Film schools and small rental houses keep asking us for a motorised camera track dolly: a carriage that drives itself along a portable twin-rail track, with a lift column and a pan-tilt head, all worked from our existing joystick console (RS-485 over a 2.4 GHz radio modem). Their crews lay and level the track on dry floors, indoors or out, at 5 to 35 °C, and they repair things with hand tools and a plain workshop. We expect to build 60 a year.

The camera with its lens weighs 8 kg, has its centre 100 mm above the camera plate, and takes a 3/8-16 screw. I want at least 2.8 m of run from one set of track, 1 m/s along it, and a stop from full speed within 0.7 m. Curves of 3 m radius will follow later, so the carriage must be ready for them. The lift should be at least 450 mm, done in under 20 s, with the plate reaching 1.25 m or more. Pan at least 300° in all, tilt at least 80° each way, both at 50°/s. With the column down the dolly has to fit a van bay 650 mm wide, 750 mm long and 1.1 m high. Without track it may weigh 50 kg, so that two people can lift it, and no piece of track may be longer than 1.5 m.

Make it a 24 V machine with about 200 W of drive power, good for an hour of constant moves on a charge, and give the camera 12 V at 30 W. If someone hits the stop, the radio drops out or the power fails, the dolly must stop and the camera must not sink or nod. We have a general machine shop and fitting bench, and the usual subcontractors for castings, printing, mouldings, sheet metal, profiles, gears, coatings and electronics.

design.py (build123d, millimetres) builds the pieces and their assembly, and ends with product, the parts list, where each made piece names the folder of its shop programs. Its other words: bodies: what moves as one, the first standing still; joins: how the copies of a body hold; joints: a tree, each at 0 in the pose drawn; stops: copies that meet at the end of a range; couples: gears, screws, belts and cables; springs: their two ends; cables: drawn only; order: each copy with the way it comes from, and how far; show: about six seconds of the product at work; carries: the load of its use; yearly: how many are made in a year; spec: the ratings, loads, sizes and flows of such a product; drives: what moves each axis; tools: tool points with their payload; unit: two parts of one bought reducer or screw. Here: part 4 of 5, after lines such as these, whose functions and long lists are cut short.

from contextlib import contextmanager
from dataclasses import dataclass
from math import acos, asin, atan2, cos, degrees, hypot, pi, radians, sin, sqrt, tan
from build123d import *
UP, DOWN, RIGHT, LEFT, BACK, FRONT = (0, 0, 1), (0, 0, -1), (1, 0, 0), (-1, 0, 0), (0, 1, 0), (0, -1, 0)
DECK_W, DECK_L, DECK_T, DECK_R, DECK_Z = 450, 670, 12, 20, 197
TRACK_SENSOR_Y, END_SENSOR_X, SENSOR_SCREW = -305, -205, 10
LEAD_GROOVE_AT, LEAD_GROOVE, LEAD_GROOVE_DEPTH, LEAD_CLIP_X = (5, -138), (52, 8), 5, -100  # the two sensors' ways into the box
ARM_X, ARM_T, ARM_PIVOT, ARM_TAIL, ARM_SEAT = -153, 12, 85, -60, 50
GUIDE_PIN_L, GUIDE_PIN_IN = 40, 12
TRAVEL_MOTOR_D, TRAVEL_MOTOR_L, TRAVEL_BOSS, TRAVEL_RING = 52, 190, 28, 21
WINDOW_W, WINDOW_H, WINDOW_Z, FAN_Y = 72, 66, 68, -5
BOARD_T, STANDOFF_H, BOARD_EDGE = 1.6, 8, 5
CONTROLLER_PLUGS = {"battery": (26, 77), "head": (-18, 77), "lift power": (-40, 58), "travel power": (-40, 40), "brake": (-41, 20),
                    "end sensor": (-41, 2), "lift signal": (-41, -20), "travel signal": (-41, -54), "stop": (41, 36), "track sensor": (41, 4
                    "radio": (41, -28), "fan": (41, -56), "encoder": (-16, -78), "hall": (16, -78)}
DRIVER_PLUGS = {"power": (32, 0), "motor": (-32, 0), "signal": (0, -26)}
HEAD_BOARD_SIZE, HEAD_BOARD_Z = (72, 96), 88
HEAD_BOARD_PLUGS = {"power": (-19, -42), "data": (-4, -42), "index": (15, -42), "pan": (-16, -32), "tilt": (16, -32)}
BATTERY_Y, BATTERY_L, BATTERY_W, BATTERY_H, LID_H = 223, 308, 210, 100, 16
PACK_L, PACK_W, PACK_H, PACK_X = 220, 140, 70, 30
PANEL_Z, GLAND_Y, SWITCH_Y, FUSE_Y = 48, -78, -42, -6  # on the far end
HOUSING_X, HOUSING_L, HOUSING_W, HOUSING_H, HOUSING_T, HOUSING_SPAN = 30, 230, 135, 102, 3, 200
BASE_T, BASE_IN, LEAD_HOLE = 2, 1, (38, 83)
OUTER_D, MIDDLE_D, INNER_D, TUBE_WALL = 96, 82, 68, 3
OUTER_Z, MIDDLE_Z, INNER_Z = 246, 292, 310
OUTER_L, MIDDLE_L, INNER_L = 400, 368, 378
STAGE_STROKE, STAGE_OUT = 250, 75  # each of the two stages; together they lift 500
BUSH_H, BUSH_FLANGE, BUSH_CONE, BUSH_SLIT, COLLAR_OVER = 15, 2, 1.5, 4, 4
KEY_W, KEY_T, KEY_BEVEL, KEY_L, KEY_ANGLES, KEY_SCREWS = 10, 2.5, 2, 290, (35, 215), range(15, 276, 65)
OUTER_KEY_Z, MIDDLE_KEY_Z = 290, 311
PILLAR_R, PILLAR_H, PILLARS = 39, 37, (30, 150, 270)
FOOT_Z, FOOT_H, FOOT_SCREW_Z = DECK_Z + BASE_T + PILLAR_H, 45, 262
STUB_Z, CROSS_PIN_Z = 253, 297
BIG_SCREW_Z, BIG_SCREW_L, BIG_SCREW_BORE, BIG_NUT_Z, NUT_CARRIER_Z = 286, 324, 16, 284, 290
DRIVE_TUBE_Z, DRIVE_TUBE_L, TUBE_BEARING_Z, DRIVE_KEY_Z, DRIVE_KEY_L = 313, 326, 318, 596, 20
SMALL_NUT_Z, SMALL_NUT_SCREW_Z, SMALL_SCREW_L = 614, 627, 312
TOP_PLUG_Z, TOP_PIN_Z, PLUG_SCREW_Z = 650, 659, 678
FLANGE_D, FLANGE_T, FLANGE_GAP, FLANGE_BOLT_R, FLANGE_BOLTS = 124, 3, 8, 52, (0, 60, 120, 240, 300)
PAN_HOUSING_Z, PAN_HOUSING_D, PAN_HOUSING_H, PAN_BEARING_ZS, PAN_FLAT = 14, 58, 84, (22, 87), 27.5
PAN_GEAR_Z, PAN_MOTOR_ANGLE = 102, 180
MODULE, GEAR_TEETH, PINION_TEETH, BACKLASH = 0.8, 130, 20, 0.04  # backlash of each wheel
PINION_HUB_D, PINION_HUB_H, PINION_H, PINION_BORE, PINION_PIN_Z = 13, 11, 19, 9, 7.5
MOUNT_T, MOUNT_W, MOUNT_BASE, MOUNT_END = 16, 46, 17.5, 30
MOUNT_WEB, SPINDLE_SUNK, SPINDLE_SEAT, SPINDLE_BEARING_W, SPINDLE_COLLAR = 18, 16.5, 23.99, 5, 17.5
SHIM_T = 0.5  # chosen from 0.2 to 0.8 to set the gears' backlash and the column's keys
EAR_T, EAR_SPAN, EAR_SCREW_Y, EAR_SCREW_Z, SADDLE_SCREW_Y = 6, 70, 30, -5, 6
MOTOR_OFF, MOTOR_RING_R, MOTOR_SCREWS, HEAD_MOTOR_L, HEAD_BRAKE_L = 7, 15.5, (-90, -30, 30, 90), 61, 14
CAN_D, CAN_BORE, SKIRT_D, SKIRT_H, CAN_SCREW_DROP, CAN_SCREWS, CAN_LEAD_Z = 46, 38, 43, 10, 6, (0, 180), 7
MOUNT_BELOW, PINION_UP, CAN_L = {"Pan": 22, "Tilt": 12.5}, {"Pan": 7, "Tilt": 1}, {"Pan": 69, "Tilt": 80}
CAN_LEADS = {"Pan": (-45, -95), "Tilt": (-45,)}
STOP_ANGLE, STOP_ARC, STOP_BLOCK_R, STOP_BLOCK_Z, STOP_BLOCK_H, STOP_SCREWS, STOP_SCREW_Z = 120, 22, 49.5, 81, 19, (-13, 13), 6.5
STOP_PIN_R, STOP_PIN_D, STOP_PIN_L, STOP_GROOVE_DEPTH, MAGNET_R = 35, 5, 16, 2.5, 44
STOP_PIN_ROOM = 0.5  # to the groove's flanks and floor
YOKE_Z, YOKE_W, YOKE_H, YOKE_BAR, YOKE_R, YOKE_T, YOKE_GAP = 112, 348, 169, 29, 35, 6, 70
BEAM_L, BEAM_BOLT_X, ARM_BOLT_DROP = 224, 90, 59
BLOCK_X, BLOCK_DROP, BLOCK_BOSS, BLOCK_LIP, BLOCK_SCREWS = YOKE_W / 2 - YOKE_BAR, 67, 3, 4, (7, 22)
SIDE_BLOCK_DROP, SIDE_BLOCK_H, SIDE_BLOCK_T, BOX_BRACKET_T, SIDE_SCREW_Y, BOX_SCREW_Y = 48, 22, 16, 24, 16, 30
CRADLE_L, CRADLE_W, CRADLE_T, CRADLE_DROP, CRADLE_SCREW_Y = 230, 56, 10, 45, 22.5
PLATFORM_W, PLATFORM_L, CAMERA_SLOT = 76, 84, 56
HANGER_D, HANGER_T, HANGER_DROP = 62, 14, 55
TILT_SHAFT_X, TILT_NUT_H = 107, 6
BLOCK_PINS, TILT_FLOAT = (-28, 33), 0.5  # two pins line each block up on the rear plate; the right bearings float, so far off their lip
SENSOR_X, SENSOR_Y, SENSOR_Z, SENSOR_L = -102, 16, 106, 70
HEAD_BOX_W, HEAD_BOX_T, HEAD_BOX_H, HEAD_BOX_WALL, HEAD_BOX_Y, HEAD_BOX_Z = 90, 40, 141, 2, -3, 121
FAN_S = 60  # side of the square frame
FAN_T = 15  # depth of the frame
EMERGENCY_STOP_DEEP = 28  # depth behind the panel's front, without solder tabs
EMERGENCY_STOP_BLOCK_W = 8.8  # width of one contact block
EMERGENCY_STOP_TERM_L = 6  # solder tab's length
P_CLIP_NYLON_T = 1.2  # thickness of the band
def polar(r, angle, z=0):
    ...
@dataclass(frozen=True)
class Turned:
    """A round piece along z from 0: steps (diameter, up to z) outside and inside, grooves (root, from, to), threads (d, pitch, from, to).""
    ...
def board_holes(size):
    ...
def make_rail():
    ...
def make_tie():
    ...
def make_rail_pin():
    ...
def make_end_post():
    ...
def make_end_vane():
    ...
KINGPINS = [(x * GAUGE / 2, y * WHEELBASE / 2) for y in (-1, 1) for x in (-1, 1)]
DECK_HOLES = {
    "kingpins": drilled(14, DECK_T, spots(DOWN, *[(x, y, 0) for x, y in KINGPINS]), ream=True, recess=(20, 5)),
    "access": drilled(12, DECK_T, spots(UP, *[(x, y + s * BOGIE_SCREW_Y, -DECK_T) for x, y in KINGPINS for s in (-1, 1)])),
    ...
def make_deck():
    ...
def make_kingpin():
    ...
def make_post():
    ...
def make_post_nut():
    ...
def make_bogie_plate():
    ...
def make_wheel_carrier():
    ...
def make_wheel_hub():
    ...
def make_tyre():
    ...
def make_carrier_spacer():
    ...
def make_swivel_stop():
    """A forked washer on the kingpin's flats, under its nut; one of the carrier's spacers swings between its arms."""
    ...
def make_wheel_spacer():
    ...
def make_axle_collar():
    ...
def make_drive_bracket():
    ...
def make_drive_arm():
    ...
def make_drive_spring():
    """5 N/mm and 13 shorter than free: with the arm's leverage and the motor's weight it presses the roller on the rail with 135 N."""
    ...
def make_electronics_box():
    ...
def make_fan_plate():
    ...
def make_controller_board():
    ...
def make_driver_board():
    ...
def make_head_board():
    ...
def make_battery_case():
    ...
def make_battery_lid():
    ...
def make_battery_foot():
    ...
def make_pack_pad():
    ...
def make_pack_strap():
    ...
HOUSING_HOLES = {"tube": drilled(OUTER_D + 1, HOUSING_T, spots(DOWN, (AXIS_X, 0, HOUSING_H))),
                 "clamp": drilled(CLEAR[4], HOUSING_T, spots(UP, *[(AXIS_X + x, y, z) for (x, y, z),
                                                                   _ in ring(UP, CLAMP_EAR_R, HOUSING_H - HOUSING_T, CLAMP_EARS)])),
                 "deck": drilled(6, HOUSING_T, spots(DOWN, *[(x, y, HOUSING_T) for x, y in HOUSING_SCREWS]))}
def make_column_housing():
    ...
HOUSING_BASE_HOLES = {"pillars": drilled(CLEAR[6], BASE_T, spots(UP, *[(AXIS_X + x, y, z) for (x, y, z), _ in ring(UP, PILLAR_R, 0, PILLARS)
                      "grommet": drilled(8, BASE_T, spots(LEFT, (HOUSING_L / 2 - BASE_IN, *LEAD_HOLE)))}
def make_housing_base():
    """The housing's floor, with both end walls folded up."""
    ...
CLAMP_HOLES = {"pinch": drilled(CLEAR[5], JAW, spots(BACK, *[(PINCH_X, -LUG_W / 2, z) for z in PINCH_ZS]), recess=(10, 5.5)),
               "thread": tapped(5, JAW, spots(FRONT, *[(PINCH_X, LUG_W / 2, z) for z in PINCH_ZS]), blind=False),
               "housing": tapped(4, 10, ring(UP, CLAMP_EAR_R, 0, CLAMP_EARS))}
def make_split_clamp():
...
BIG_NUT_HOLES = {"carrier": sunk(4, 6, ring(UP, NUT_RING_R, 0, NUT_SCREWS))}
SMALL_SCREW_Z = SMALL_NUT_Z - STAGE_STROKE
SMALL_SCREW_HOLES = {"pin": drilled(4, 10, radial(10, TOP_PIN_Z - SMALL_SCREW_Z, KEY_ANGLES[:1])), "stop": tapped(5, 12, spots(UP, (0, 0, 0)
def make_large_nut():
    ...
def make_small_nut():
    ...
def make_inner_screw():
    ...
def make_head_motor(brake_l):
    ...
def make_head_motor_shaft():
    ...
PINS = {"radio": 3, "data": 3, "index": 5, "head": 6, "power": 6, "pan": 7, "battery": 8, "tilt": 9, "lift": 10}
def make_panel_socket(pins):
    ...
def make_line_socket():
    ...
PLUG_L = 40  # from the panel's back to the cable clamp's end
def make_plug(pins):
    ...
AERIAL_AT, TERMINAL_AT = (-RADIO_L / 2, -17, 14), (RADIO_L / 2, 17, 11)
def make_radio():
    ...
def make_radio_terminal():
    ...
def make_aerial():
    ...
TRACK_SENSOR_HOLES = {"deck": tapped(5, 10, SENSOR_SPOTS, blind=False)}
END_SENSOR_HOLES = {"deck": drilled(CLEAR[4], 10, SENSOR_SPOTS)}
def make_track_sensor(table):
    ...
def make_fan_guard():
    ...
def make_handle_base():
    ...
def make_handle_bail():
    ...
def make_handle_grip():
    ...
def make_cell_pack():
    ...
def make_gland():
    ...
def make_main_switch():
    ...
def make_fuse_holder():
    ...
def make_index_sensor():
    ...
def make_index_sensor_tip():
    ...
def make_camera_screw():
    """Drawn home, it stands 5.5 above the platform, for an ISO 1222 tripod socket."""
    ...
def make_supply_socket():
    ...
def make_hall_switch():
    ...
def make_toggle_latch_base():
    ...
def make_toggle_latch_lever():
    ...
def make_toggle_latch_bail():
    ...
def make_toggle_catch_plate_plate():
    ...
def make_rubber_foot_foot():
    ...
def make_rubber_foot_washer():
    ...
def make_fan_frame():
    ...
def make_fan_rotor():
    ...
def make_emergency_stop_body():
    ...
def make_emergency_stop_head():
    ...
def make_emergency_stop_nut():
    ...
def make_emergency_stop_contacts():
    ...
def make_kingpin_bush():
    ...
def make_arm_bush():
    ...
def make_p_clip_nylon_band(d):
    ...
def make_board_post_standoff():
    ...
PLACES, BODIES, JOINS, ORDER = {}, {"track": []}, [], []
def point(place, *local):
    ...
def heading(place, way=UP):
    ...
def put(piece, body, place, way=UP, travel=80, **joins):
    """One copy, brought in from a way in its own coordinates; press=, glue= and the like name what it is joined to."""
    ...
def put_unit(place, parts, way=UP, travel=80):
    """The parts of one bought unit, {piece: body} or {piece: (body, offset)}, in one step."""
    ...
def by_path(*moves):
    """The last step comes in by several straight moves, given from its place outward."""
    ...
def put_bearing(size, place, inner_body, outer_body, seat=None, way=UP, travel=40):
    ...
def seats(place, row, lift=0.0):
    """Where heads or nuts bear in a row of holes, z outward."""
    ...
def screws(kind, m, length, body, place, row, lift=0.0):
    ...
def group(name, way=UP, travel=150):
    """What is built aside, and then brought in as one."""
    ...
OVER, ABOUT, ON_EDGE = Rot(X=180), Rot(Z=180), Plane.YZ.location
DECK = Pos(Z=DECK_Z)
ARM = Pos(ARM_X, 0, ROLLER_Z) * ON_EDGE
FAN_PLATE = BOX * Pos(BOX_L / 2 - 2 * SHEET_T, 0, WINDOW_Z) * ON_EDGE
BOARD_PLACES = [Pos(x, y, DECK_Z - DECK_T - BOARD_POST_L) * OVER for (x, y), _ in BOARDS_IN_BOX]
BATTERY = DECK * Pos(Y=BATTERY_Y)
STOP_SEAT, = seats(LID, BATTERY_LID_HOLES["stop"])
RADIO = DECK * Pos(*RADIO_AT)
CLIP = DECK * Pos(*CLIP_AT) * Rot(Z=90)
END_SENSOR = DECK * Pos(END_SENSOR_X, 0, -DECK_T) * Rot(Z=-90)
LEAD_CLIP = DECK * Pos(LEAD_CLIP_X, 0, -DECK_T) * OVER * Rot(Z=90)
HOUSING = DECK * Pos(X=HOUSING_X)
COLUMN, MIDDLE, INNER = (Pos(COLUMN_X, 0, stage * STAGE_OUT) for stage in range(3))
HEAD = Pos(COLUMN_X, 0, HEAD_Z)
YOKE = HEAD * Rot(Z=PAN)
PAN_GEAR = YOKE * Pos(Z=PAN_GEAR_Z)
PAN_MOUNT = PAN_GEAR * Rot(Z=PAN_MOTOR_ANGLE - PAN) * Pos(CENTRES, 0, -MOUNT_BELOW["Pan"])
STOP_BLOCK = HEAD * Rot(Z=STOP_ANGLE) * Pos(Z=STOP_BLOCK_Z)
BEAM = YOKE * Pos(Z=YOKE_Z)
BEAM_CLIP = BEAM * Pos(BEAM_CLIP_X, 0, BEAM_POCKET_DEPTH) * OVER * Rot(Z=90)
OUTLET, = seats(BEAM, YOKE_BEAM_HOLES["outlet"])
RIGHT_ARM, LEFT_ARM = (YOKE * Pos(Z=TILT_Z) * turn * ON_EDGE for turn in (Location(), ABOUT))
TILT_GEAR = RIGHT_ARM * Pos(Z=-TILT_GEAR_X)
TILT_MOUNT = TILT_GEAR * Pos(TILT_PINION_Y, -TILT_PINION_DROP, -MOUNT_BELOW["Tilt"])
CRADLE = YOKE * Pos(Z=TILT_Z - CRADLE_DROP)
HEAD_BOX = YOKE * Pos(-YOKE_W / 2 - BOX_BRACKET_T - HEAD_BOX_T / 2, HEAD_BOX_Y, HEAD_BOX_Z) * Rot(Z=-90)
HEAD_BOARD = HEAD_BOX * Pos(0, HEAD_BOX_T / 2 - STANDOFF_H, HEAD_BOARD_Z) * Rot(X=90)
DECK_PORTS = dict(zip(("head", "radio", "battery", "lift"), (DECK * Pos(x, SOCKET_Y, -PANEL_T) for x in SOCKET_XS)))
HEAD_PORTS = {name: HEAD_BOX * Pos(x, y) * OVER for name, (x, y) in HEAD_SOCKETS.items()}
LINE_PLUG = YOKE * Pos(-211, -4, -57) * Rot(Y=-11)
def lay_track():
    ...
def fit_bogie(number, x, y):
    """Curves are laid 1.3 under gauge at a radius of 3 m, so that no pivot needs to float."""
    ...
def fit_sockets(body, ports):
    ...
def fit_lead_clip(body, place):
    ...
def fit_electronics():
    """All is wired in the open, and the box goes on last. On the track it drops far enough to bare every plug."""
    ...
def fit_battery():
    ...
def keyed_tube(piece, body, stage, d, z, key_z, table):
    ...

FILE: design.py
def fit_moving_stages():
    carrier, tube = MIDDLE * Pos(Z=NUT_CARRIER_Z), MIDDLE * Pos(Z=DRIVE_TUBE_Z)
    seat = put("Nut carrier", "middle tube", carrier)
    with group("drive tube with bearing"):
        name = put("Drive tube", "drive tube", tube)
        inner, _ = put_bearing(6808, MIDDLE * Pos(Z=TUBE_BEARING_Z), "drive tube", "middle tube", way=DOWN)
        JOINS.append([inner, name, "press"])
        put("Shaft circlip 40", "drive tube", MIDDLE * Pos(Z=TUBE_BEARING_Z) * OVER, snap=name)
    put("Bore circlip 52", "middle tube", MIDDLE * Pos(Z=TUBE_BEARING_Z + 7), travel=DRIVE_TUBE_L, snap=seat)
    put_unit(COLUMN, {"Hollow screw": ("lift screw", Pos(Z=BIG_SCREW_Z)), "Large nut": ("middle tube", Pos(Z=BIG_NUT_Z + STAGE_OUT))}, DOWN,
             BIG_SCREW_L)
    screws("Countersunk screw", 4, 16, "middle tube", MIDDLE * Pos(Z=BIG_NUT_Z), BIG_NUT_HOLES["carrier"])
    for turn in (Location(), ABOUT):
        key = COLUMN * turn * Pos(KEY_SEAT_R, 0, DRIVE_KEY_Z) * Rot(Y=90)
        put("Drive key", "lift screw", key)
        screws("Cap screw", 3, 8, "lift screw", key, DRIVE_KEY_HOLES["screw"])
    with group("inner screw set", UP, SMALL_SCREW_L):
        screw, _ = put_unit(MIDDLE, {"Inner screw": ("inner tube", Pos(Z=SMALL_SCREW_Z + STAGE_OUT)),
                                     "Small nut": ("drive tube", Pos(Z=SMALL_NUT_Z))})
        put("Stop washer", "inner tube", INNER * Pos(Z=SMALL_SCREW_Z) * OVER)
        screws("Cap screw", 5, 10, "inner tube", INNER * Pos(Z=SMALL_SCREW_Z), SMALL_SCREW_HOLES["stop"], 1.2)
    screws("Countersunk screw", 4, 12, "drive tube", tube, DRIVE_TUBE_HOLES["nut"])
    with group("middle tube with keys", UP, 500):
        keyed_tube("Middle tube", "middle tube", MIDDLE, MIDDLE_D, MIDDLE_Z, MIDDLE_KEY_Z, MIDDLE_TUBE_HOLES)
    for angle in KEY_ANGLES:
        guide = MIDDLE * Pos(Z=MIDDLE_Z) * Rot(Z=angle)
        put("Middle guide ring", "middle tube", guide, BACK)
        screws("Countersunk screw", 4, 16, "middle tube", guide, MIDDLE_RING_HOLES["tube"])
    with group("inner tube with ring", UP, 500):
        name = put("Inner tube", "inner tube", INNER * Pos(Z=INNER_Z))
        for angle in KEY_ANGLES:
            put("Inner guide ring", "inner tube", INNER * Pos(Z=INNER_Z) * Rot(Z=angle), BACK)
        for pin in seats(INNER * Pos(Z=INNER_Z), INNER_TUBE_HOLES["ring"], -TUBE_WALL):
            put("Spring pin 4x6", "inner tube", pin, travel=15, press=name)
    put("Top plug", "inner tube", INNER * Pos(Z=TOP_PLUG_Z), glue=name)
    screws("Countersunk screw", 3, 8, "inner tube", INNER * Pos(Z=INNER_Z), INNER_TUBE_HOLES["plug"])
    put("Spring pin 4x28", "inner tube", INNER * Rot(Z=KEY_ANGLES[0]) * Pos(-14, 0, TOP_PIN_Z) * ON_EDGE, press=screw)


def fit_column():
    foot, bearing = COLUMN * Pos(Z=FOOT_Z), COLUMN * Pos(Z=FOOT_Z + FOOT_H - 12)
    base = put("Housing base", "carriage", HOUSING)
    put("Housing grommet", "carriage", *seats(HOUSING, HOUSING_BASE_HOLES["grommet"]), snap=base)
    for angle in PILLARS:
        put("Pillar", "carriage", COLUMN * Pos(polar(PILLAR_R, angle, DECK_Z + BASE_T)), travel=HOUSING_H)
    with group("column"):
        put("Column foot", "carriage", foot)
        with group("screw stub with bearing"):
            stub = put("Screw stub", "lift screw", COLUMN * Pos(Z=STUB_Z))
            inner, _ = put_bearing(6203, bearing, "lift screw", "carriage", way=DOWN)
            JOINS.append([inner, stub, "press"])
            put("Shaft circlip 17", "lift screw", bearing * OVER, snap=stub)
        put("Bearing retainer", "carriage", foot * Pos(Z=FOOT_H))
        screws("Countersunk screw", 3, 10, "carriage", foot * Pos(Z=FOOT_H), RETAINER_HOLES["foot"])
        put("Coupling", "lift screw", foot * Pos(Z=4), DOWN)
        put_unit(foot, {"Lift motor": "carriage", "Lift motor shaft": "lift screw"}, DOWN)
        screws("Cap screw", 4, 40, "carriage", foot, LIFT_MOTOR_HOLES["foot"])
        with group("moving stages"):
            fit_moving_stages()
        put("Spring pin 5x26", "lift screw", COLUMN * Pos(-13, 0, CROSS_PIN_Z) * ON_EDGE, press=stub)
        with group("outer tube with keys", UP, 650):
            keyed_tube("Outer tube", "carriage", COLUMN, OUTER_D, OUTER_Z, OUTER_KEY_Z, OUTER_TUBE_HOLES)
        screws("Button screw", 5, 12, "carriage", COLUMN * Pos(Z=OUTER_Z), OUTER_TUBE_HOLES["foot"])
    screws("Cap screw", 6, 65, "carriage", DECK, DECK_HOLES["pillars"])
    clamp = COLUMN * Pos(Z=DECK_Z + HOUSING_H)
    with group("housing with clamp", UP, 700):
        put("Column housing", "carriage", HOUSING)
        put("Split clamp", "carriage", clamp, clamp="Outer tube-1")
        screws("Button screw", 4, 12, "carriage", HOUSING, HOUSING_HOLES["clamp"])
    screws("Button screw", 5, 12, "carriage", HOUSING, HOUSING_HOLES["deck"])
    screws("Cap screw", 5, 20, "carriage", clamp, CLAMP_HOLES["pinch"])
    for name, body, mouth, form in [("Outer", "carriage", COLUMN * Pos(Z=OUTER_Z + OUTER_L), OUTER_COLLAR),
                                    ("Middle", "middle tube", MIDDLE * Pos(Z=MIDDLE_Z + MIDDLE_L), MIDDLE_COLLAR)]:
        put(name + " guide bush", body, mouth * Pos(Z=-BUSH_H) * ABOUT, travel=250)
        put(name + " collar", body, mouth * Pos(Z=COLLAR_OVER - form.length), travel=250)


def fit_head_drive(axis, body, mount, gear, way):
    """The same mount and pinion serve pan and tilt. The motor centres itself in the spindle before its screws are tightened."""
    def bearing_of(frame, other):
        there = (frame.inverse() * other).position
        return degrees(atan2(there.Y, there.X))

    tooth, rotor = 360 / PINION_TEETH, axis.lower() + " pinion"
    mesh = Rot(Z=(bearing_of(mount, gear) + bearing_of(gear, mount) * GEAR_TEETH / PINION_TEETH) % tooth - tooth / 2)
    shaft, pinion = mount * Pos(Z=-SPINDLE_SUNK) * mesh, mount * Pos(Z=PINION_UP[axis]) * mesh
    put("Mesh shim", body, mount * Pos(-MOUNT_BASE - SHIM_T, 0, -MOUNT_T / 2) * ON_EDGE)
    with group(axis.lower() + " drive", way):
        block = put("Motor mount", body, mount)
        with group(axis.lower() + " spindle with pinion", heading(mount), 40):
            name = put(axis + " spindle", rotor, shaft)
            for z, side in [(0, DOWN), (SPINDLE_SUNK - SPINDLE_BEARING_W, UP)]:
                inner, _ = put_bearing(6802, shaft * Pos(Z=z), rotor, body, block, side)
                JOINS.append([inner, name, "press"])
            screws("Set screw", 4, 6, rotor, shaft, spindle(axis)[1]["set screw"], -0.25)
            put("Pinion", rotor, pinion, press=name)
            put("Spring pin 3x14", rotor, pinion * Pos(-PINION_HUB_D / 2, 0, PINION_PIN_Z) * ON_EDGE, press=name)
        put_unit(mount * Pos(Z=-MOUNT_WEB), {axis + " motor": body, axis + " motor shaft": (rotor, mesh * Rot(Z=-90))}, DOWN)
        screws("Button screw", 3, 22, body, mount, MOTOR_MOUNT_HOLES["motor"])
        can_at, (_, table) = mount * Pos(MOTOR_OFF, 0, -MOUNT_T - CAN_L[axis]), motor_can(axis)
        with group(axis.lower() + " can with grommet", heading(mount, DOWN), 100):
            can = put(axis + " motor can", body, can_at)
            for seat in seats(can_at, table["lead"]):
                put("Can grommet", body, seat, snap=can)
        screws("Button screw", 3, 4, body, can_at, table["mount"])
    for seat in seats(mount, MOTOR_MOUNT_HOLES["ears"], -EAR_T):
        put("Cap screw M4x12", body, seat * OVER)


def fit_pan_unit():
    body, upper, housing = "inner tube", HEAD * Pos(Z=FLANGE_T + FLANGE_GAP), HEAD * Pos(Z=PAN_HOUSING_Z)
    low, high = PAN_BEARING_ZS
    name = put("Pan housing", body, housing)
    put_bearing(6906, HEAD * Pos(Z=high), "yoke", body, way=DOWN, travel=100)
    put("Pan outer sleeve", body, HEAD * Pos(Z=low + 9), DOWN, 100)
    put("Pan inner sleeve", "yoke", HEAD * Pos(Z=low + 9), DOWN, 100)
    put_bearing(6906, HEAD * Pos(Z=low), "yoke", body, way=DOWN)
    put("Bore circlip 47", body, HEAD * Pos(Z=low) * OVER, snap=name)
    put("Pan shaft", "yoke", HEAD * Pos(Z=low - PAN_SHAFT.outside[0][1]), DOWN, 150)
    put("Pan spacer", "yoke", HEAD * Pos(Z=high + 9))
    saddle = PAN_MOUNT * Pos(-MOUNT_BASE - SHIM_T - SADDLE_T, 0, -MOUNT_T / 2) * ON_EDGE
    put("Pan saddle", body, saddle)
    screws("Cap screw", 4, 12, body, saddle, PAN_SADDLE_HOLES["housing"])
    with group("pan stop", heading(STOP_BLOCK, RIGHT), 40):
        block = put("Pan stop block", body, STOP_BLOCK)
        tip = PAN_GEAR_Z + STOP_GROOVE_DEPTH - STOP_PIN_ROOM - STOP_BLOCK_Z
        put(f"Spring pin {STOP_PIN_D}x{STOP_PIN_L}", body, STOP_BLOCK * Pos(STOP_PIN_R, 0, tip - STOP_PIN_L), press=block)
        put("Hall switch", body, STOP_BLOCK * Pos(X=MAGNET_R), DOWN, 30)
    screws("Countersunk screw", 4, 25, body, STOP_BLOCK, PAN_STOP_HOLES["housing"])
    with group("beam with gear"):
        put("Yoke beam", "yoke", BEAM)
        put("Supply socket", "yoke", OUTLET)
        put("Supply socket nut", "yoke", BEAM * Pos(*OUTLET_AT, BEAM_POCKET_DEPTH) * OVER)
        fit_lead_clip("yoke", BEAM_CLIP)
        gear = put("Gear", "yoke", PAN_GEAR, DOWN)
        put("Magnet", "yoke", PAN_GEAR * Pos(polar(MAGNET_R, STOP_ANGLE)), DOWN, glue=gear)
        screws("Countersunk screw", 4, 20, "yoke", PAN_GEAR, GEAR_HOLES["hub"])
    put("Pan cap", "yoke", YOKE * Pos(Z=YOKE_Z + YOKE_BAR))
    put("Head flange", body, upper, DOWN)
    screws("Hexagon bolt", 6, 16, body, upper, HEAD_FLANGE_HOLES["housing"])
    for seat in seats(upper, FLANGE_RING):
        put("Button screw M5x20", body, seat, travel=24)


def fit_cradle():
    """The whole tilt axle is built on the bench. Each pivot brings its spacer along on its shaft. Gives the two blocks."""
    cradle, blocks = put("Cradle", "cradle", CRADLE), []
    put("Camera screw", "cradle", CRADLE * Pos(Z=CRADLE_T / 2 - CAMERA_RECESS_DEPTH), rests=cradle)
    by_path(heading(CRADLE, (0, CAMERA_SLOT / 2, 0)), (0, 0, -30))
    screws("Button screw", 5, 10, "cradle", CRADLE, CRADLE_HOLES["accessory"])
    for arm in (RIGHT_ARM, LEFT_ARM):
        hanger = arm * Pos(Z=CRADLE_L / 2)
        put("Spring pin 4x14", "cradle", hanger * Pos(0, -CRADLE_DROP, -7), press=cradle)
        put("Hanger", "cradle", hanger)
        screws("Cap screw", 5, 20, "cradle", hanger, HANGER_HOLES["cradle"])
    put("Gear", "cradle", TILT_GEAR, DOWN)
    screws("Countersunk screw", 4, 20, "cradle", TILT_GEAR, GEAR_HOLES["hub"])
    for side, arm, spacer, off in [("right", RIGHT_ARM, ("Tilt hub", CRADLE_L / 2 + HANGER_T), TILT_FLOAT),
                                   ("left", LEFT_ARM, ("Gear spacer", TILT_GEAR_X), 0)]:
        with group(side + " pivot", heading(arm)):
            blocks.append(put("Pivot block", "yoke", arm * Pos(Z=BLOCK_X)))
            for z in (0, 9):
                put_bearing(6906, arm * Pos(Z=BLOCK_X + BLOCK_LIP + off + z), "cradle", "yoke")
            if not off:
                put("Bore circlip 47", "yoke", arm * Pos(Z=BLOCK_X + BLOCK_GROOVE[1]), snap=blocks[-1])
            put("Tilt shaft", "cradle", arm * Pos(Z=TILT_SHAFT_X + off), travel=100)
            put(spacer[0], "cradle", arm * Pos(Z=spacer[1]), DOWN)
        put("Tilt nut", "cradle", arm * Pos(Z=CRADLE_L / 2) * OVER)
    return blocks


def fit_yoke():
    front, rear = (YOKE * turn * Pos(0, -YOKE_GAP / 2, YOKE_Z) * Rot(X=90) for turn in (Location(), ABOUT))
    put("Rear yoke plate", "yoke", rear)
    with group("cradle with pivots", heading(YOKE, FRONT)):
        blocks = fit_cradle()
    for seat, block in zip(seats(rear, REAR_PLATE_HOLES["pins"], -14), [block for block in blocks for _ in BLOCK_PINS]):
        put("Spring pin 4x14", "yoke", seat, press=block)
    screws("Countersunk screw", 4, 12, "yoke", rear, REAR_PLATE_HOLES["blocks"])
    put("Front yoke plate", "yoke", front)
    screws("Button screw", 4, 12, "yoke", front, FRONT_PLATE_HOLES["blocks"])
    screws("Cap screw", 8, 90, "yoke", rear, YOKE_BOLTS)
    for seat in seats(front, YOKE_BOLTS):
        put("Nut M8", "yoke", seat)
    for arm, piece, table in [(RIGHT_ARM, "Side block", SIDE_BLOCK_HOLES), (LEFT_ARM, "Box bracket", BOX_BRACKET_HOLES)]:
        side = arm * Pos(0, -SIDE_BLOCK_DROP, YOKE_W / 2)
        put(piece, "yoke", side)
        screws("Cap screw", 5, 20, "yoke", side, table["block"])
    for y in (-SENSOR_Y, SENSOR_Y):
        put_unit(YOKE * Pos(SENSOR_X, y, SENSOR_Z), {"Index sensor": "yoke", "Index sensor tip": "yoke"}, DOWN)
        put("Index sensor nut", "yoke", YOKE * Pos(SENSOR_X, y, YOKE_Z) * OVER, travel=20)
        put("Index sensor nut", "yoke", YOKE * Pos(SENSOR_X, y, YOKE_Z + YOKE_BAR), travel=38)


def fit_head_box():
    with group("head box with standoffs", heading(HEAD_BOX, FRONT)):
        shell = put("Head box", "yoke", HEAD_BOX)
        for seat in seats(HEAD_BOX, HEAD_BOX_HOLES["standoffs"]):
            put("Clinch standoff", "yoke", seat * OVER, DOWN, press=shell)
    for seat in seats(HEAD_BOX, HEAD_BOX_HOLES["bracket"], -HEAD_BOX_WALL):
        put("Button screw M4x12", "yoke", seat * OVER)
    put("Head board", "yoke", HEAD_BOARD)
    for x, y in board_holes(HEAD_BOARD_SIZE):
        put("Button screw M3x6", "yoke", HEAD_BOARD * Pos(x, y, BOARD_T))
    with group("socket panel with sockets", DOWN):
        put("Socket panel", "yoke", HEAD_BOX * OVER)
        fit_sockets("yoke", HEAD_PORTS)
    put("Head box lid", "yoke", HEAD_BOX * ABOUT, BACK)
    put("Head box top", "yoke", HEAD_BOX * Pos(Z=HEAD_BOX_H))
    for end in (HEAD_BOX * OVER, HEAD_BOX * Pos(Z=HEAD_BOX_H)):
        screws("Button screw", 3, 8, "yoke", end, HEAD_BOX_TOP_HOLES["corners"])


def fit_head():
    put("Column flange", "inner tube", HEAD)
    screws("Hexagon bolt", 6, 16, "inner tube", HEAD, COLUMN_FLANGE_HOLES["plug"])
    with group("head"):
        fit_pan_unit()
        for seat in seats(HEAD, FLANGE_RING):
            put("Flange spacer", "inner tube", seat, DOWN)
        fit_head_drive("Pan", "inner tube", PAN_MOUNT, PAN_GEAR, heading(PAN_MOUNT, RIGHT))
        fit_yoke()
        fit_head_drive("Tilt", "yoke", TILT_MOUNT, TILT_GEAR, heading(TILT_MOUNT, RIGHT))
        fit_head_box()
    for seat in seats(HEAD, FLANGE_RING, -FLANGE_T):
        put("Nut M5", "inner tube", seat * OVER, travel=20)


lay_track()
with group("dolly"):
    put("Deck", "carriage", DECK)
    for number, (x, y) in enumerate(KINGPINS, 1):
        fit_bogie(number, x, y)
    fit_column()
    fit_electronics()
    fit_battery()
    fit_head()
    for body, ports in [("carriage", DECK_PORTS), ("yoke", HEAD_PORTS)]:
        for name, port in ports.items():
            put(f"Plug {PINS[name]}-pole", body, port, travel=30)
    put("Line socket", "line plug", LINE_PLUG, DOWN)
    put(f"Plug {PINS['head']}-pole", "line plug", LINE_PLUG, travel=30)


# ---------------------------------------------------------------- cables

COIL_FROM, COIL_TO, COIL_R, COIL_TURNS = Vector(-69, -124, 366), Vector(-142, -138, 641), 8, 36
PLUG_TOP, CUP_END, PH_PITCH = BOARD_T + 10, -12, 2


def via(body, *points, frame=Location()):
    return [[body, point(frame, *p)] for p in points]


def end(body, frame, at, way):
    return [[body, point(frame, *at), heading(frame, way)]]


def cable(d, *runs, finish="black rubber"):
    """A cable through its points; where no direction is given, it runs from the point before toward the next."""
    through = [list(p) for run in runs for p in run]
    for k, p in enumerate(through):
        if len(p) == 2:
            here, before, after = (Vector(through[n][1]) for n in (k, k - 1, k + 1))
            p.append([round(c, 3) for c in ((here - before).normalized() + (after - here).normalized()).normalized()])
    return {"d": d, "finish": finish, "through": through}


def coil():
    frame, rise = Plane(COIL_FROM, x_dir=Vector(FRONT).cross(COIL_TO - COIL_FROM),
                        z_dir=COIL_TO - COIL_FROM).location, (COIL_TO - COIL_FROM).length / COIL_TURNS
    quarters = 4 * COIL_TURNS + 3
    return [p for k in range(quarters)
            for p in end(("carriage", "middle tube", "inner tube")[3 * k // quarters], frame, polar(COIL_R, 90 * k, rise * k / 4),
                         polar(1, 90 * k + 90, rise / (2 * pi * COIL_R)))]


def deck_plug(name, way=UP):
    return end("carriage", DECK_PORTS[name], (0, 0, PLUG_L), way)


def deck_socket(name):
    return end("carriage", DECK_PORTS[name], (0, 0, CUP_END), DOWN)


def head_plug(name):
    return end("yoke", HEAD_PORTS[name], (0, 0, PLUG_L), DOWN)


def controller(name, way=DOWN, pin=0):
    return end("carriage", BOARD_PLACES[0] * Pos(Y=PH_PITCH * pin), (*CONTROLLER_PLUGS[name], PLUG_TOP), way)


def driver(number, name, way=DOWN):
    return end("carriage", BOARD_PLACES[number], (*DRIVER_PLUGS[name], PLUG_TOP), way)


def jumper(d, name, number, plug, sag):
    """A lead that hangs from the controller to a driver."""
    start, stop = controller(name, UP), driver(number, plug)
    return cable(d, start, via("carriage", (Vector(start[0][1]) + Vector(stop[0][1])) / 2 - (0, 0, sag)), stop)


def panel(y, depth, way, z=0):
    return end("carriage", BATTERY, (depth - BATTERY_L / 2, y, PANEL_Z + z), way)


def terminal(pole, way):
    return end("carriage", RADIO * Pos(TERMINAL_AT), (9, 3.8 * pole, 0), way)


def motor_lead(axis, body, mount, number=0):
    can = mount * Pos(MOTOR_OFF, 0, CAN_LEAD_Z - MOUNT_T - CAN_L[axis]) * Rot(Z=CAN_LEADS[axis][number])
    return end(body, can, (15, 0, 0), RIGHT) + end(body, can, (CAN_D / 2 + 2, 0, 0), RIGHT) + via(body, (CAN_D / 2 + 14, 0, 14), frame=can)


def clipped(body, clip):
    return [p for y in (6, -6) for p in end(body, clip, (0, y, P_CLIP_NYLON_T + 2), FRONT)]


def stop_tab(block, side, way):
    return end("carriage", STOP_SEAT, (block * EMERGENCY_STOP_BLOCK_W / 2, 6.7 * side, -EMERGENCY_STOP_DEEP - EMERGENCY_STOP_TERM_L), way)


PACK_END = BATTERY_L / 2 + PACK_X - PACK_L / 2
GROOVE = DECK * Pos(*LEAD_GROOVE_AT, LEAD_GROOVE_DEPTH / 2 - DECK_T)
# Supply rails
#   Pack, 24 V (21 to 29.4), 15 A: cells, fuse, main switch, battery plug (three pins a pole), controller. The same plug goes to the charger.
#   Drive rail, 11 A: through two relays in series on the controller. The first charges the rail through 47 ohms, and the second closes when it is
#     full; the rail's voltage shows a welded contact at the next start. Both coils run through both contacts of the stop button, and through a
#     transistor that opens when the processor's heartbeat ends, as it does at the console's stop or when the radio falls silent.
#     With the relays open, a suppressor diode takes what the motors feed back, and keeps the rail under the drivers' 40 V.
#   Steady rail, 24 V, fused at 2 A: fan, track and end sensors, stop loop, travel brake, radio, 5 V regulators and the head's sensors.
#   12 V, 3 A: a fused converter on the controller, by the head plug (two pins a pole) and the coiled lead to the socket in the yoke's beam.
#     The camera brings its own lead from there; one that draws more than 36 W runs on its own battery.
#   5 V, 0.2 A: a regulator on the controller and another on the head board, for logic, encoders and Hall sensors.
# Loads
#   Travel motor, 5.5 A: Driver board-2, which limits it to 5.7 A; its encoder goes to the controller.
#   Travel brake, 0.25 A: the controller, beside the second relay's coil. Springs close it at every stop and loss of power, and it parks the dolly.
#   End sensor: over a vane it holds the dolly to its creep toward that end. A vane's edge, with the direction of travel, is the travel's home;
#     until it has passed one, the dolly only creeps. The track sensor sees each joint's latch, which corrects the count on the way.
#   Lift motor, 3.5 A: Driver board-1, limited likewise, by the lift plug (two pins a pole); its Hall counter and limit switches go to the
#     controller by the same plug.
#   Head board, 1.6 A, fused at 3 A: drive rail, by the head plug and the coiled lead; RS-485 by the straight lead from the radio.
#   Pan and tilt motors, 0.7 A each, with their encoders: the head board's two bridges, by their plugs under the head box.
#   Tilt brake, 0.12 A: the head board, from the drive rail, by the tilt plug. Springs close it whenever that rail falls.
#   Index sensors, on a third plug: they see the cradle's lower edges pass, which zeroes the tilt.
#   Hall switch, joined to the pan motor's lead in its can: it sees the gear's magnet pass, which zeroes the pan.
# The straight lead's loop on the deck pays out for the whole lift and pan.
# The loops in the stop button's and the fan's leads let lid and box come off.
# Both leads to the head hang free; their middle points ride with the column's tubes
CABLES = [
    cable(3, panel(FUSE_Y, PACK_END, LEFT), panel(FUSE_Y, 34, LEFT), finish="red plastic"),
    cable(3, panel(FUSE_Y - 3.5, 34, RIGHT), panel((FUSE_Y + SWITCH_Y) / 2, 50, FRONT), panel(SWITCH_Y + 4, 34, LEFT), finish="red plastic"),
    cable(3, panel(SWITCH_Y - 4, 34, RIGHT), panel((SWITCH_Y + GLAND_Y) / 2 - 2, 50, FRONT), panel(GLAND_Y, 30, LEFT), panel(GLAND_Y, 8, LEFT),
          finish="red plastic"),
    cable(3, panel(-60, PACK_END, LEFT, -14), panel(GLAND_Y, 8, LEFT)),
    cable(1.4, stop_tab(-1, -1, DOWN), [[body, point(Pos(at), 0, 0, -5)] for body, at, _ in stop_tab(0, -1, DOWN)], stop_tab(1, -1, UP),
          finish="yellow plastic"),
    *[cable(1.4, stop_tab(block, 1, DOWN), panel(-40, 40 + 2 * block, BACK, 12), panel(60 + 2 * block, 52, RIGHT, 24),
            panel(GLAND_Y + 25, 64 + 2 * block, FRONT, 12), panel(GLAND_Y, 8, LEFT), finish="yellow plastic") for block in (-1, 1)],
    cable(6, panel(GLAND_Y, 8, LEFT), panel(GLAND_Y, -24, LEFT),
          via("carriage", (-203, 122, 250), (-182, 92, 260), (-156, 62, 274), (-165, 15, 267), (-168, -32, 241), (-140, -72, 220), (-92, -96, 211),
              (-20, -99, 212), (28, -102, 209),
              (55, -122, 213), (72, -147, 226), (103, -152, 243), (112, -146, 278), (92, -140, 322), (52, -130, 336), (22, -122, 298)),
              deck_plug("battery", DOWN)),
    cable(5, end("carriage", COLUMN * Pos(Z=FOOT_Z) * Pos(WORM_AT), (LIFT_MOTOR_END - 35, 25, 0), BACK),
          via("carriage", (82, 32, 246), (108, 38, 276)),
          end("carriage", HOUSING, (HOUSING_L / 2 - 10, *LEAD_HOLE), RIGHT), end("carriage", HOUSING, (HOUSING_L / 2 + 3, *LEAD_HOLE), RIGHT),
          via("carriage", (169, 13, 276), (172, -30, 261), (152, -78, 250), (105, -82, 236), (45, -76, 238), (-8, -74, 246), (-38, -88, 238),
              (-12, -104, 253), (30, -106, 264), (62, -117, 261)),
          deck_plug("lift", DOWN)),
    cable(3, deck_plug("radio"), via("carriage", (-18, -122, 266), (-19, -135, 283), (-28, -150, 258), (-22, -160, 232), (15, -166, 228),
                                     (55, -170, 216), (76, -182, 209)), terminal(1.5, LEFT)),
    cable(3.5, deck_plug("head"), via("carriage", (-70, -134, 268), (-100, -150, 290), (-142, -150, 266), (-154, -152, 230), (-126, -160, 206),
                                      (-80, -180, 218), (-40, -198, 226),
                                      (20, -200, 226), (62, -192, 229), (80, -192, 219)), terminal(0.5, LEFT)),
    cable(5, terminal(-1, RIGHT), via("carriage", (75, -183, 203)), end("carriage", CLIP, (0, -30, 3.7), BACK),
          end("carriage", CLIP, (0, 8, 3.7), BACK),
          via("carriage", (-14, -166, 209), (-24, -182, 228), (2, -216, 231), (38, -252, 224), (64, -248, 205), (85, -210, 200), (78, -158, 201),
              (42, -144, 208)),
          via("carriage", (-37, -145, 212), (-80, -154, 212), (-114, -165, 218), (-138, -168, 248), (-148, -166, 293), (-141, -165, 382)),
          via("middle tube", (-132, -165, 550)), via("yoke", (-194, -30, -135), (-202, -31, -41), (-207, -31, 45), frame=YOKE), head_plug("data")),
    cable(5, deck_plug("head"), via("carriage", (-72, -123, 280), (-81, -122, 335)), coil(), via("yoke", (-184, -4, -150), frame=YOKE),
          end("line plug", LINE_PLUG, (0, 0, -38), UP)),

    cable(4, end("line plug", LINE_PLUG, (0, 0, PLUG_L), UP), head_plug("power")),
    cable(4, end("line plug", LINE_PLUG, (0, 0, PLUG_L), UP),
          via("yoke", (-241, 2, 9), (-276, 14, 37), (-247, 32, 70), (-199, 40, 90), (-160, 12, 106), frame=YOKE),
          [p for x in (-BEAM_L / 2 - 2, 1 - BEAM_POCKET_X - BEAM_POCKET[0] / 2) for p in end("yoke", BEAM, (x, 0, CAMERA_LEAD_Z), RIGHT)],
          clipped("yoke", BEAM_CLIP)),
    *[cable(1.6, clipped("yoke", BEAM_CLIP)[1:], via("yoke", (-40, 9 + side, 16), frame=BEAM),
            end("yoke", BEAM * Pos(*OUTLET_AT), (3, 1.5 * side, 15), LEFT), finish=colour + " plastic")
      for side, colour in [(-1, "red"), (1, "black")]],
    cable(2.5, motor_lead("Pan", "inner tube", PAN_MOUNT, 1), via("inner tube", (-46, 42, 46), frame=HEAD),
          end("inner tube", STOP_BLOCK, (MAGNET_R, 0, 0), UP)),
    cable(2.5, motor_lead("Pan", "inner tube", PAN_MOUNT),
          via("inner tube", (-62, 74, 56), (-88, 60, 69), (-118, 50, 62), (-146, 36, 48), (-122, 20, 38), (-96, 6, 30), (-100, -2, -1),
              (-120, -6, -44), frame=YOKE),
          via("yoke", (-159, -10, -49), (-194, -14, -41), (-212, -10, 17), frame=YOKE), head_plug("pan")),
    cable(2.5, motor_lead("Tilt", "yoke", TILT_MOUNT),
          via("yoke", (-185, 88, 192), (-176, 72, 166), (-196, 64, 138), (-220, 58, 100), (-226, 48, 62), (-214, 32, 56), frame=YOKE),
          head_plug("tilt")),
    *[cable(3.5, end("yoke", YOKE, (SENSOR_X, y, SENSOR_Z - 6), DOWN), via("yoke", *run, frame=YOKE), head_plug("index"), finish="grey rubber")
      for y, run in [(-SENSOR_Y, [(-122, -16, 68), (-158, -5, 60), (-208, 8, 60)]),
                     (SENSOR_Y, [(-116, 16, 83), (-152, 16, 73), (-185, 16, 60), (-212, 13, 60)])]],
    *[cable(3, end("yoke", HEAD_PORTS[name], (0, 0, CUP_END), DOWN), end("yoke", HEAD_BOARD, (*at, BOARD_T + 6), (0, 0.6, -0.8)))
      for name, at in HEAD_BOARD_PLUGS.items()],
    cable(5, deck_socket("battery"), via("carriage", (64, -102, 130)), controller("battery")),
    cable(4, deck_socket("head"), via("carriage", (0, -112, 132)), controller("head")),
    cable(2.5, deck_socket("battery"), via("carriage", (75, -75, 118)), controller("stop"), finish="yellow plastic"),
    cable(3, deck_socket("radio"), via("carriage", (50, -60, 112)), controller("radio")),
    cable(4, deck_socket("lift"), via("carriage", (0, -92, 118)), driver(1, "motor")),
    cable(3, deck_socket("lift"), via("carriage", (90, -20, 105)), controller("hall")),
    jumper(4, "lift power", 1, "power", 24), jumper(4, "travel power", 2, "power", 28), jumper(3, "lift signal", 1, "signal", 20),
    jumper(3, "travel signal", 2, "signal", 32),
    cable(4, end("drive arm", ARM, (TRAVEL_MOTOR_D / 2 - 1, 0, 120), RIGHT), via("carriage", (-55, 68, 112)), driver(2, "motor")),
    cable(3, end("drive arm", ARM, (20, 0, ARM_T + TRAVEL_MOTOR_L - 10), RIGHT), via("carriage", (54, 64, 114)), controller("encoder")),
    cable(3, end("drive arm", ARM, (-23, 0, ARM_T + TRAVEL_MOTOR_L - 35), LEFT), via("carriage", (24, -42, 120)), controller("brake")),
    *[cable(1.4, end("carriage", FAN_PLATE, (FAN_Y + FAN_S / 2 - 0.7, side, -FAN_T), DOWN),
            via("carriage", (100, 50, 84 + side), (80, 108, 76 + side), (122, 104, 92 + side)), controller("fan", pin=side / 2),
            finish=colour + " plastic") for side, colour in [(-1, "red"), (1, "black")]],
    cable(4, end("carriage", DECK, (0, TRACK_SENSOR_Y + 30, -DECK_T - 5), BACK),
          [p for y, z in [(-32, -5), (-15, 0), (7, 0), (26, -6)] for p in end("carriage", GROOVE, (0, y, z), BACK)],
          via("carriage", (22, -76, 148), (90, -24, 132)), controller("track sensor")),
    cable(4, end("carriage", END_SENSOR, (0, 30, -5), BACK), clipped("carriage", LEAD_CLIP), via("carriage", (-30, 0, 160), (18, -2, 144)),
          controller("end sensor")),
]


def copies(name, piece):
    return [place * piece for place in PLACES[name]]


if __name__ == "__main__":
    assembly = Compound(children=[
        *copies("Tie", make_tie()),  # Tie
        *copies("Rail", make_rail()),  # Rail
        *copies("Rubber foot", make_rubber_foot_foot()),  # Rubber foot
        *copies("Rubber foot washer", make_rubber_foot_washer()),  # Rubber foot washer
        *copies("Button screw M5x8", make_button_screw(5, 8)),  # Button screw M5x8
        *copies("Rail pin", make_rail_pin()),  # Rail pin
        *copies("End post", make_end_post()),  # End post
        *copies("Cap screw M8x25", make_cap_screw(8, 25)),  # Cap screw M8x25
        *copies("Buffer", make_buffer()),  # Buffer
        *copies("Buffer back", make_buffer_plate()),  # Buffer back
        *copies("Buffer face", make_buffer_plate()),  # Buffer face
        *copies("Cap screw M10x20", make_cap_screw(10, 20)),  # Cap screw M10x20
        *copies("End vane", make_end_vane()),  # End vane
        *copies("Button screw M5x10", make_button_screw(5, 10)),  # Button screw M5x10
        *copies("Catch plate", make_toggle_catch_plate_plate()),  # Catch plate
        *copies("Button screw M4x6", make_button_screw(4, 6)),  # Button screw M4x6
        *copies("Latch base", make_toggle_latch_base()),  # Latch base
        *copies("Latch lever", make_toggle_latch_lever()),  # Latch lever
        *copies("Latch bail", make_toggle_latch_bail()),  # Latch bail
        *copies("Deck", make_deck()),  # Deck
        *copies("Kingpin", make_kingpin()),  # Kingpin
        *copies("Post", make_post()),  # Post
        *copies("Post nut", make_post_nut()),  # Post nut
        *copies("Thrust housing washer", make_ring(28, 14, 3.5, 0.5)),  # Thrust housing washer
        *copies("Thrust balls", make_ring(26, 12.4, 4, 1)),  # Thrust balls
        *copies("Thrust shaft washer", make_ring(28, 12, 3.5, 0.5)),  # Thrust shaft washer
        *copies("Bogie plate", make_bogie_plate()),  # Bogie plate
        *copies("Kingpin bush", make_kingpin_bush()),  # Kingpin bush
        *copies("Swivel stop", make_swivel_stop()),  # Swivel stop
        *copies("Lock nut M10", make_nut(10, FLATS[10], 8.4, 3)),  # Lock nut M10
        *copies("Wheel carrier", make_wheel_carrier()),  # Wheel carrier
        *copies("Axle collar", make_axle_collar()),  # Axle collar
        *copies("Wheel hub", make_wheel_hub()),  # Wheel hub
        *copies("Tyre", make_tyre()),  # Tyre
        *copies("Bearing 608 inner", make_ring(12.5, 8, 7)),  # Bearing 608 inner
        *copies("Bearing 608 outer", make_ring(22, 12.9, 7, 0.3)),  # Bearing 608 outer
        *copies("Wheel spacer", make_wheel_spacer()),  # Wheel spacer
        *copies("Cap screw M8x60", make_cap_screw(8, 60)),  # Cap screw M8x60
        *copies("Lock nut M8", make_nut(8, FLATS[8], 6.8, 2.4)),  # Lock nut M8
        *copies("Carrier spacer", make_carrier_spacer()),  # Carrier spacer
        *copies("Countersunk screw M5x50", make_countersunk_screw(5, 50)),  # Countersunk screw M5x50
        *copies("Housing base", make_housing_base()),  # Housing base
        *copies("Housing grommet", make_grommet(BASE_T, 5)),  # Housing grommet
        *copies("Pillar", make_pillar()),  # Pillar
        *copies("Column foot", make_column_foot()),  # Column foot
        *copies("Screw stub", make_screw_stub()),  # Screw stub
        *copies("Bearing 6203 inner", make_ring(24.4, 17, 12)),  # Bearing 6203 inner
        *copies("Bearing 6203 outer", make_ring(40, 24.8, 12, 0.3)),  # Bearing 6203 outer
        *copies("Shaft circlip 17", make_circlip(20.8, 16.2, 1)),  # Shaft circlip 17
        *copies("Bearing retainer", make_bearing_retainer()),  # Bearing retainer
        *copies("Countersunk screw M3x10", make_countersunk_screw(3, 10)),  # Countersunk screw M3x10
        *copies("Coupling", make_coupling()),  # Coupling
        *copies("Lift motor", make_lift_motor()),  # Lift motor
        *copies("Lift motor shaft", make_lift_motor_shaft()),  # Lift motor shaft
        *copies("Cap screw M4x40", make_cap_screw(4, 40)),  # Cap screw M4x40
        *copies("Nut carrier", make_nut_carrier()),  # Nut carrier
        *copies("Drive tube", make_drive_tube()),  # Drive tube
        *copies("Bearing 6808 inner", make_ring(44.2, 40, 7)),  # Bearing 6808 inner
        *copies("Bearing 6808 outer", make_ring(52, 44.3, 7, 0.3)),  # Bearing 6808 outer
        *copies("Shaft circlip 40", make_circlip(43.6, 39, 1.5)),  # Shaft circlip 40
        *copies("Bore circlip 52", make_circlip(53.2, 48.6, 1.5)),  # Bore circlip 52
        *copies("Hollow screw", make_hollow_screw()),  # Hollow screw
        *copies("Large nut", make_large_nut()),  # Large nut
        *copies("Countersunk screw M4x16", make_countersunk_screw(4, 16)),  # Countersunk screw M4x16
        *copies("Drive key", make_drive_key()),  # Drive key
        *copies("Cap screw M3x8", make_cap_screw(3, 8)),  # Cap screw M3x8
        *copies("Inner screw", make_inner_screw()),  # Inner screw
        *copies("Small nut", make_small_nut()),  # Small nut
        *copies("Stop washer", make_ring(15, 5.3, 1.2)),  # Stop washer
        *copies("Cap screw M5x10", make_cap_screw(5, 10)),  # Cap screw M5x10
        *copies("Top plug", make_top_plug()),  # Top plug
        *copies("Countersunk screw M3x8", make_countersunk_screw(3, 8)),  # Countersunk screw M3x8
        *copies("Spring pin 4x28", make_spring_pin(4, 28)),  # Spring pin 4x28
        *copies("Countersunk screw M4x12", make_countersunk_screw(4, 12)),  # Countersunk screw M4x12
        *copies("Middle tube", make_middle_tube()),  # Middle tube
        *copies("Key shim", make_key_shim()),  # Key shim
        *copies("Guide key", make_guide_key()),  # Guide key
        *copies("Countersunk screw M3x6", make_countersunk_screw(3, 6)),  # Countersunk screw M3x6
        *copies("Middle guide ring", make_middle_guide_ring()),  # Middle guide ring
        *copies("Inner tube", make_inner_tube()),  # Inner tube
        *copies("Inner guide ring", make_inner_guide_ring()),  # Inner guide ring
        *copies("Spring pin 4x6", make_spring_pin(4, 6)),  # Spring pin 4x6
        *copies("Spring pin 5x26", make_spring_pin(5, 26)),  # Spring pin 5x26
        *copies("Outer tube", make_outer_tube()),  # Outer tube
        *copies("Button screw M5x12", make_button_screw(5, 12)),  # Button screw M5x12
        *copies("Cap screw M6x65", make_cap_screw(6, 65)),  # Cap screw M6x65
        *copies("Column housing", make_column_housing()),  # Column housing
        *copies("Split clamp", make_split_clamp()),  # Split clamp
        *copies("Button screw M4x12", make_button_screw(4, 12)),  # Button screw M4x12
        *copies("Cap screw M5x20", make_cap_screw(5, 20)),  # Cap screw M5x20
        *copies("Outer guide bush", make_outer_guide_bush()),  # Outer guide bush
        *copies("Outer collar", make_outer_collar()),  # Outer collar
        *copies("Middle guide bush", make_middle_guide_bush()),  # Middle guide bush
        *copies("Middle collar", make_middle_collar()),  # Middle collar
        *copies("Drive bracket", make_drive_bracket()),  # Drive bracket
        *copies("Countersunk screw M6x20", make_countersunk_screw(6, 20)),  # Countersunk screw M6x20
        *copies("Drive arm", make_drive_arm()),  # Drive arm
        *copies("Arm bush", make_arm_bush()),  # Arm bush
        *copies("Spring pin 8x40", make_spring_pin(8, GUIDE_PIN_L)),  # Spring pin 8x40
        *copies("Drive spring", make_drive_spring()),  # Drive spring
        *copies("Travel motor", make_travel_motor()),  # Travel motor
        *copies("Travel motor shaft", make_travel_motor_shaft()),  # Travel motor shaft
        *copies("Cap screw M4x16", make_cap_screw(4, 16)),  # Cap screw M4x16
        *copies("Roller hub", make_roller_hub()),  # Roller hub
        *copies("Roller tread", make_roller_tread()),  # Roller tread
        *copies("Set screw M4x6", make_set_screw(4, 6)),  # Set screw M4x6
        *copies("Shoulder screw", make_shoulder_screw()),  # Shoulder screw
        *copies("Spring pin 8x30", make_spring_pin(8, 30)),  # Spring pin 8x30
        *copies("Panel socket 3-pole", make_panel_socket(3)),  # Panel socket 3-pole
        *copies("Panel socket 5-pole", make_panel_socket(5)),  # Panel socket 5-pole
        *copies("Panel socket 6-pole", make_panel_socket(6)),  # Panel socket 6-pole
        *copies("Panel socket 7-pole", make_panel_socket(7)),  # Panel socket 7-pole
        *copies("Panel socket 8-pole", make_panel_socket(8)),  # Panel socket 8-pole
        *copies("Panel socket 9-pole", make_panel_socket(9)),  # Panel socket 9-pole
        *copies("Panel socket 10-pole", make_panel_socket(10)),  # Panel socket 10-pole
        *copies("Socket nut", make_nut(16, 18, 2)),  # Socket nut
        *copies("Track sensor", make_track_sensor(TRACK_SENSOR_HOLES)),  # Track sensor
        *copies("End sensor", make_track_sensor(END_SENSOR_HOLES)),  # End sensor
        *copies("Button screw M4x16", make_button_screw(4, 16)),  # Button screw M4x16
        *copies("Lead clip", make_p_clip_nylon_band(4)),  # Lead clip
        *copies("Countersunk screw M5x20", make_countersunk_screw(5, 20)),  # Countersunk screw M5x20
        *copies("Electronics box", make_electronics_box()),  # Electronics box
        *copies("Clinch standoff", make_clinch_standoff()),  # Clinch standoff
        *copies("Board post", make_board_post_standoff()),  # Board post
        *copies("Controller board", make_controller_board()),  # Controller board
        *copies("Button screw M3x6", make_button_screw(3, 6)),  # Button screw M3x6
        *copies("Driver board", make_driver_board()),  # Driver board
        *copies("Fan plate", make_fan_plate()),  # Fan plate
        *copies("Clinch nut", make_clinch_nut()),  # Clinch nut
        *copies("Fan frame", make_fan_frame()),  # Fan frame
        *copies("Fan rotor", make_fan_rotor()),  # Fan rotor
        *copies("Fan guard", make_fan_guard()),  # Fan guard
        *copies("Button screw M4x25", make_button_screw(4, 25)),  # Button screw M4x25
        *copies("Nut M4", make_nut(4, FLATS[4], 3.2)),  # Nut M4
        *copies("Button screw M4x8", make_button_screw(4, 8)),  # Button screw M4x8
        *copies("Radio", make_radio()),  # Radio
        *copies("Radio terminal", make_radio_terminal()),  # Radio terminal
        *copies("Aerial", make_aerial()),  # Aerial
        *copies("Cable clip", make_p_clip_nylon_band(5)),  # Cable clip
        *copies("Battery case", make_battery_case()),  # Battery case
        *copies("Gland", make_gland()),  # Gland
        *copies("Gland nut", make_nut(12, 17, 4)),  # Gland nut
        *copies("Main switch", make_main_switch()),  # Main switch
        *copies("Main switch nut", make_nut(19, 22, 3)),  # Main switch nut
        *copies("Fuse holder", make_fuse_holder()),  # Fuse holder
        *copies("Fuse holder nut", make_nut(12, 15, 3)),  # Fuse holder nut
        *copies("Stop body", make_emergency_stop_body()),  # Stop body
        *copies("Stop button", make_emergency_stop_head()),  # Stop button
        *copies("Stop nut", make_emergency_stop_nut()),  # Stop nut
        *copies("Stop contacts", make_emergency_stop_contacts()),  # Stop contacts
        *copies("Pack pad", make_pack_pad()),  # Pack pad
        *copies("Cell pack", make_cell_pack()),  # Cell pack
        *copies("Pack strap", make_pack_strap()),  # Pack strap
        *copies("Battery lid", make_battery_lid()),  # Battery lid
        *copies("Handle base", make_handle_base()),  # Handle base
        *copies("Handle bail", make_handle_bail()),  # Handle bail
        *copies("Handle grip", make_handle_grip()),  # Handle grip
        *copies("Battery foot", make_battery_foot()),  # Battery foot
        *copies("Column flange", make_column_flange()),  # Column flange
        *copies("Hexagon bolt M6x16", make_hexagon_bolt(6, 16)),  # Hexagon bolt M6x16
        *copies("Pan housing", make_pan_housing()),  # Pan housing
        *copies("Bearing 6906 inner", make_ring(35.6, 30, 9)),  # Bearing 6906 inner
        *copies("Bearing 6906 outer", make_ring(47, 35.7, 9, 0.3)),  # Bearing 6906 outer
        *copies("Pan outer sleeve", make_pan_outer_sleeve()),  # Pan outer sleeve
        *copies("Pan inner sleeve", make_pan_inner_sleeve()),  # Pan inner sleeve
        *copies("Bore circlip 47", make_circlip(49.5, 42.5, 1.75)),  # Bore circlip 47
        *copies("Pan shaft", make_pan_shaft()),  # Pan shaft
        *copies("Pan spacer", make_pan_spacer()),  # Pan spacer
        *copies("Pan saddle", make_pan_saddle()),  # Pan saddle
        *copies("Cap screw M4x12", make_cap_screw(4, 12)),  # Cap screw M4x12
        *copies("Pan stop block", make_pan_stop_block()),  # Pan stop block
        *copies("Spring pin 5x16", make_spring_pin(STOP_PIN_D, STOP_PIN_L)),  # Spring pin 5x16
        *copies("Hall switch", make_hall_switch()),  # Hall switch
        *copies("Countersunk screw M4x25", make_countersunk_screw(4, 25)),  # Countersunk screw M4x25
        *copies("Yoke beam", make_yoke_beam()),  # Yoke beam
        *copies("Supply socket", make_supply_socket()),  # Supply socket
        *copies("Supply socket nut", make_nut(8, FLATS[8], 4)),  # Supply socket nut
        *copies("Gear", make_gear()),  # Gear
        *copies("Magnet", stack(0, (6, 3), edge=0.2)),  # Magnet
        *copies("Countersunk screw M4x20", make_countersunk_screw(4, 20)),  # Countersunk screw M4x20
        *copies("Pan cap", make_pan_cap()),  # Pan cap
        *copies("Head flange", make_head_flange()),  # Head flange
        *copies("Button screw M5x20", make_button_screw(5, 20)),  # Button screw M5x20
        *copies("Flange spacer", make_nut(5, FLATS[5], FLANGE_GAP)),  # Flange spacer
        *copies("Mesh shim", make_mesh_shim()),  # Mesh shim
        *copies("Motor mount", make_motor_mount()),  # Motor mount
        *copies("Pan spindle", make_pan_spindle()),  # Pan spindle
        *copies("Tilt spindle", make_tilt_spindle()),  # Tilt spindle
        *copies("Bearing 6802 inner", make_ring(17.9, 15, 5)),  # Bearing 6802 inner
        *copies("Bearing 6802 outer", make_ring(24, 18.3, 5, 0.3)),  # Bearing 6802 outer
        *copies("Pan motor", make_head_motor(0)),  # Pan motor
        *copies("Tilt motor", make_head_motor(HEAD_BRAKE_L)),  # Tilt motor
        *copies("Pan motor shaft", make_head_motor_shaft()),  # Pan motor shaft
        *copies("Tilt motor shaft", make_head_motor_shaft()),  # Tilt motor shaft
        *copies("Button screw M3x22", make_button_screw(3, 22)),  # Button screw M3x22
        *copies("Pan motor can", make_pan_motor_can()),  # Pan motor can
        *copies("Tilt motor can", make_tilt_motor_can()),  # Tilt motor can
        *copies("Button screw M3x4", make_button_screw(3, 4)),  # Button screw M3x4
        *copies("Can grommet", make_can_grommet()),  # Can grommet
        *copies("Pinion", make_pinion()),  # Pinion
        *copies("Spring pin 3x14", make_spring_pin(3, 14)),  # Spring pin 3x14
        *copies("Rear yoke plate", make_rear_yoke_plate()),  # Rear yoke plate
        *copies("Pivot block", make_pivot_block()),  # Pivot block
        *copies("Front yoke plate", make_front_yoke_plate()),  # Front yoke plate
        *copies("Cap screw M8x90", make_cap_screw(8, 90)),  # Cap screw M8x90
        *copies("Nut M8", make_nut(8, FLATS[8], 6.8)),  # Nut M8
        *copies("Gear spacer", make_gear_spacer()),  # Gear spacer
        *copies("Tilt hub", make_tilt_hub()),  # Tilt hub
        *copies("Cradle", make_cradle()),  # Cradle
        *copies("Camera screw", make_camera_screw()),  # Camera screw
        *copies("Spring pin 4x14", make_spring_pin(4, 14)),  # Spring pin 4x14
        *copies("Hanger", make_hanger()),  # Hanger
        *copies("Tilt shaft", make_tilt_shaft()),  # Tilt shaft
        *copies("Tilt nut", make_tilt_nut()),  # Tilt nut
        *copies("Side block", make_side_block()),  # Side block
        *copies("Box bracket", make_box_bracket()),  # Box bracket
        *copies("Index sensor", make_index_sensor()),  # Index sensor
        *copies("Index sensor tip", make_index_sensor_tip()),  # Index sensor tip
        *copies("Index sensor nut", make_nut(12, 17, 4)),  # Index sensor nut
        *copies("Head box", make_head_box()),  # Head box
        *copies("Head board", make_head_board()),  # Head board
        *copies("Socket panel", make_socket_panel()),  # Socket panel
        *copies("Head box lid", make_head_box_lid()),  # Head box lid
        *copies("Head box top", make_head_box_top()),  # Head box top
        *copies("Button screw M3x8", make_button_screw(3, 8)),  # Button screw M3x8
        *copies("Nut M5", make_nut(5, FLATS[5], 4.7)),  # Nut M5
        *copies("Plug 3-pole", make_plug(3)),  # Plug 3-pole
        *copies("Plug 5-pole", make_plug(5)),  # Plug 5-pole
        *copies("Plug 6-pole", make_plug(6)),  # Plug 6-pole
        *copies("Plug 7-pole", make_plug(7)),  # Plug 7-pole
        *copies("Plug 8-pole", make_plug(8)),  # Plug 8-pole
        *copies("Plug 9-pole", make_plug(9)),  # Plug 9-pole
        *copies("Plug 10-pole", make_plug(10)),  # Plug 10-pole
        *copies("Line socket", make_line_socket()),  # Line socket
    ])


def threads(*features):
    """The threads of a piece, from its turned form and its tables of holes."""
    found = []
    for feature in features:
        if isinstance(feature, Turned):
            found += [{"male": male, "d": d, "pitch": pitch, "from": [0, 0, start], "to": [0, 0, end]}
                      for male, row in [(True, feature.threads), (False, feature.inner_threads)] for d, pitch, start, end in row]
        else:
            found += [{"male": False, "d": h.d, "pitch": h.pitch, "from": list(h.at), "to": list(Vector(h.at) + Vector(h.way) * h.depth)}
                      for row in feature.values() for h in row if h.pitch]
    return found


def thread(male, d, pitch, start, end):
    return [{"male": male, "d": d, "pitch": pitch, "from": [0, 0, start], "to": [0, 0, end]}]


def made(material, finish, *names):
    return {name: {"folder": name.lower().replace(" ", "_"), "material": material, "finish": finish} for name in names}


def unit(name, *parts):
    """A bought unit: (piece, material, finish, grams, threads if any) for each of its parts."""
    return {piece: {"bought": name, "material": material, "finish": finish, "grams": grams, **({"threads": more[0]} if more else {})}
            for piece, material, finish, grams, *more in parts}


def circlip(piece, name, grams):
    return {piece: {"bought": name, "material": "spring steel", "finish": "blackened steel", "grams": grams, "flexible": True}}


def hinge(name, on, moves, place, **more):
    return {"name": name, "type": "hinge", "on": on, "moves": moves, "at": point(place), "axis": heading(place), **more}


def slide(name, on, moves, place, low, high, **more):
    return {**hinge(name, on, moves, place, **more), "type": "slide", "range": [low, high]}
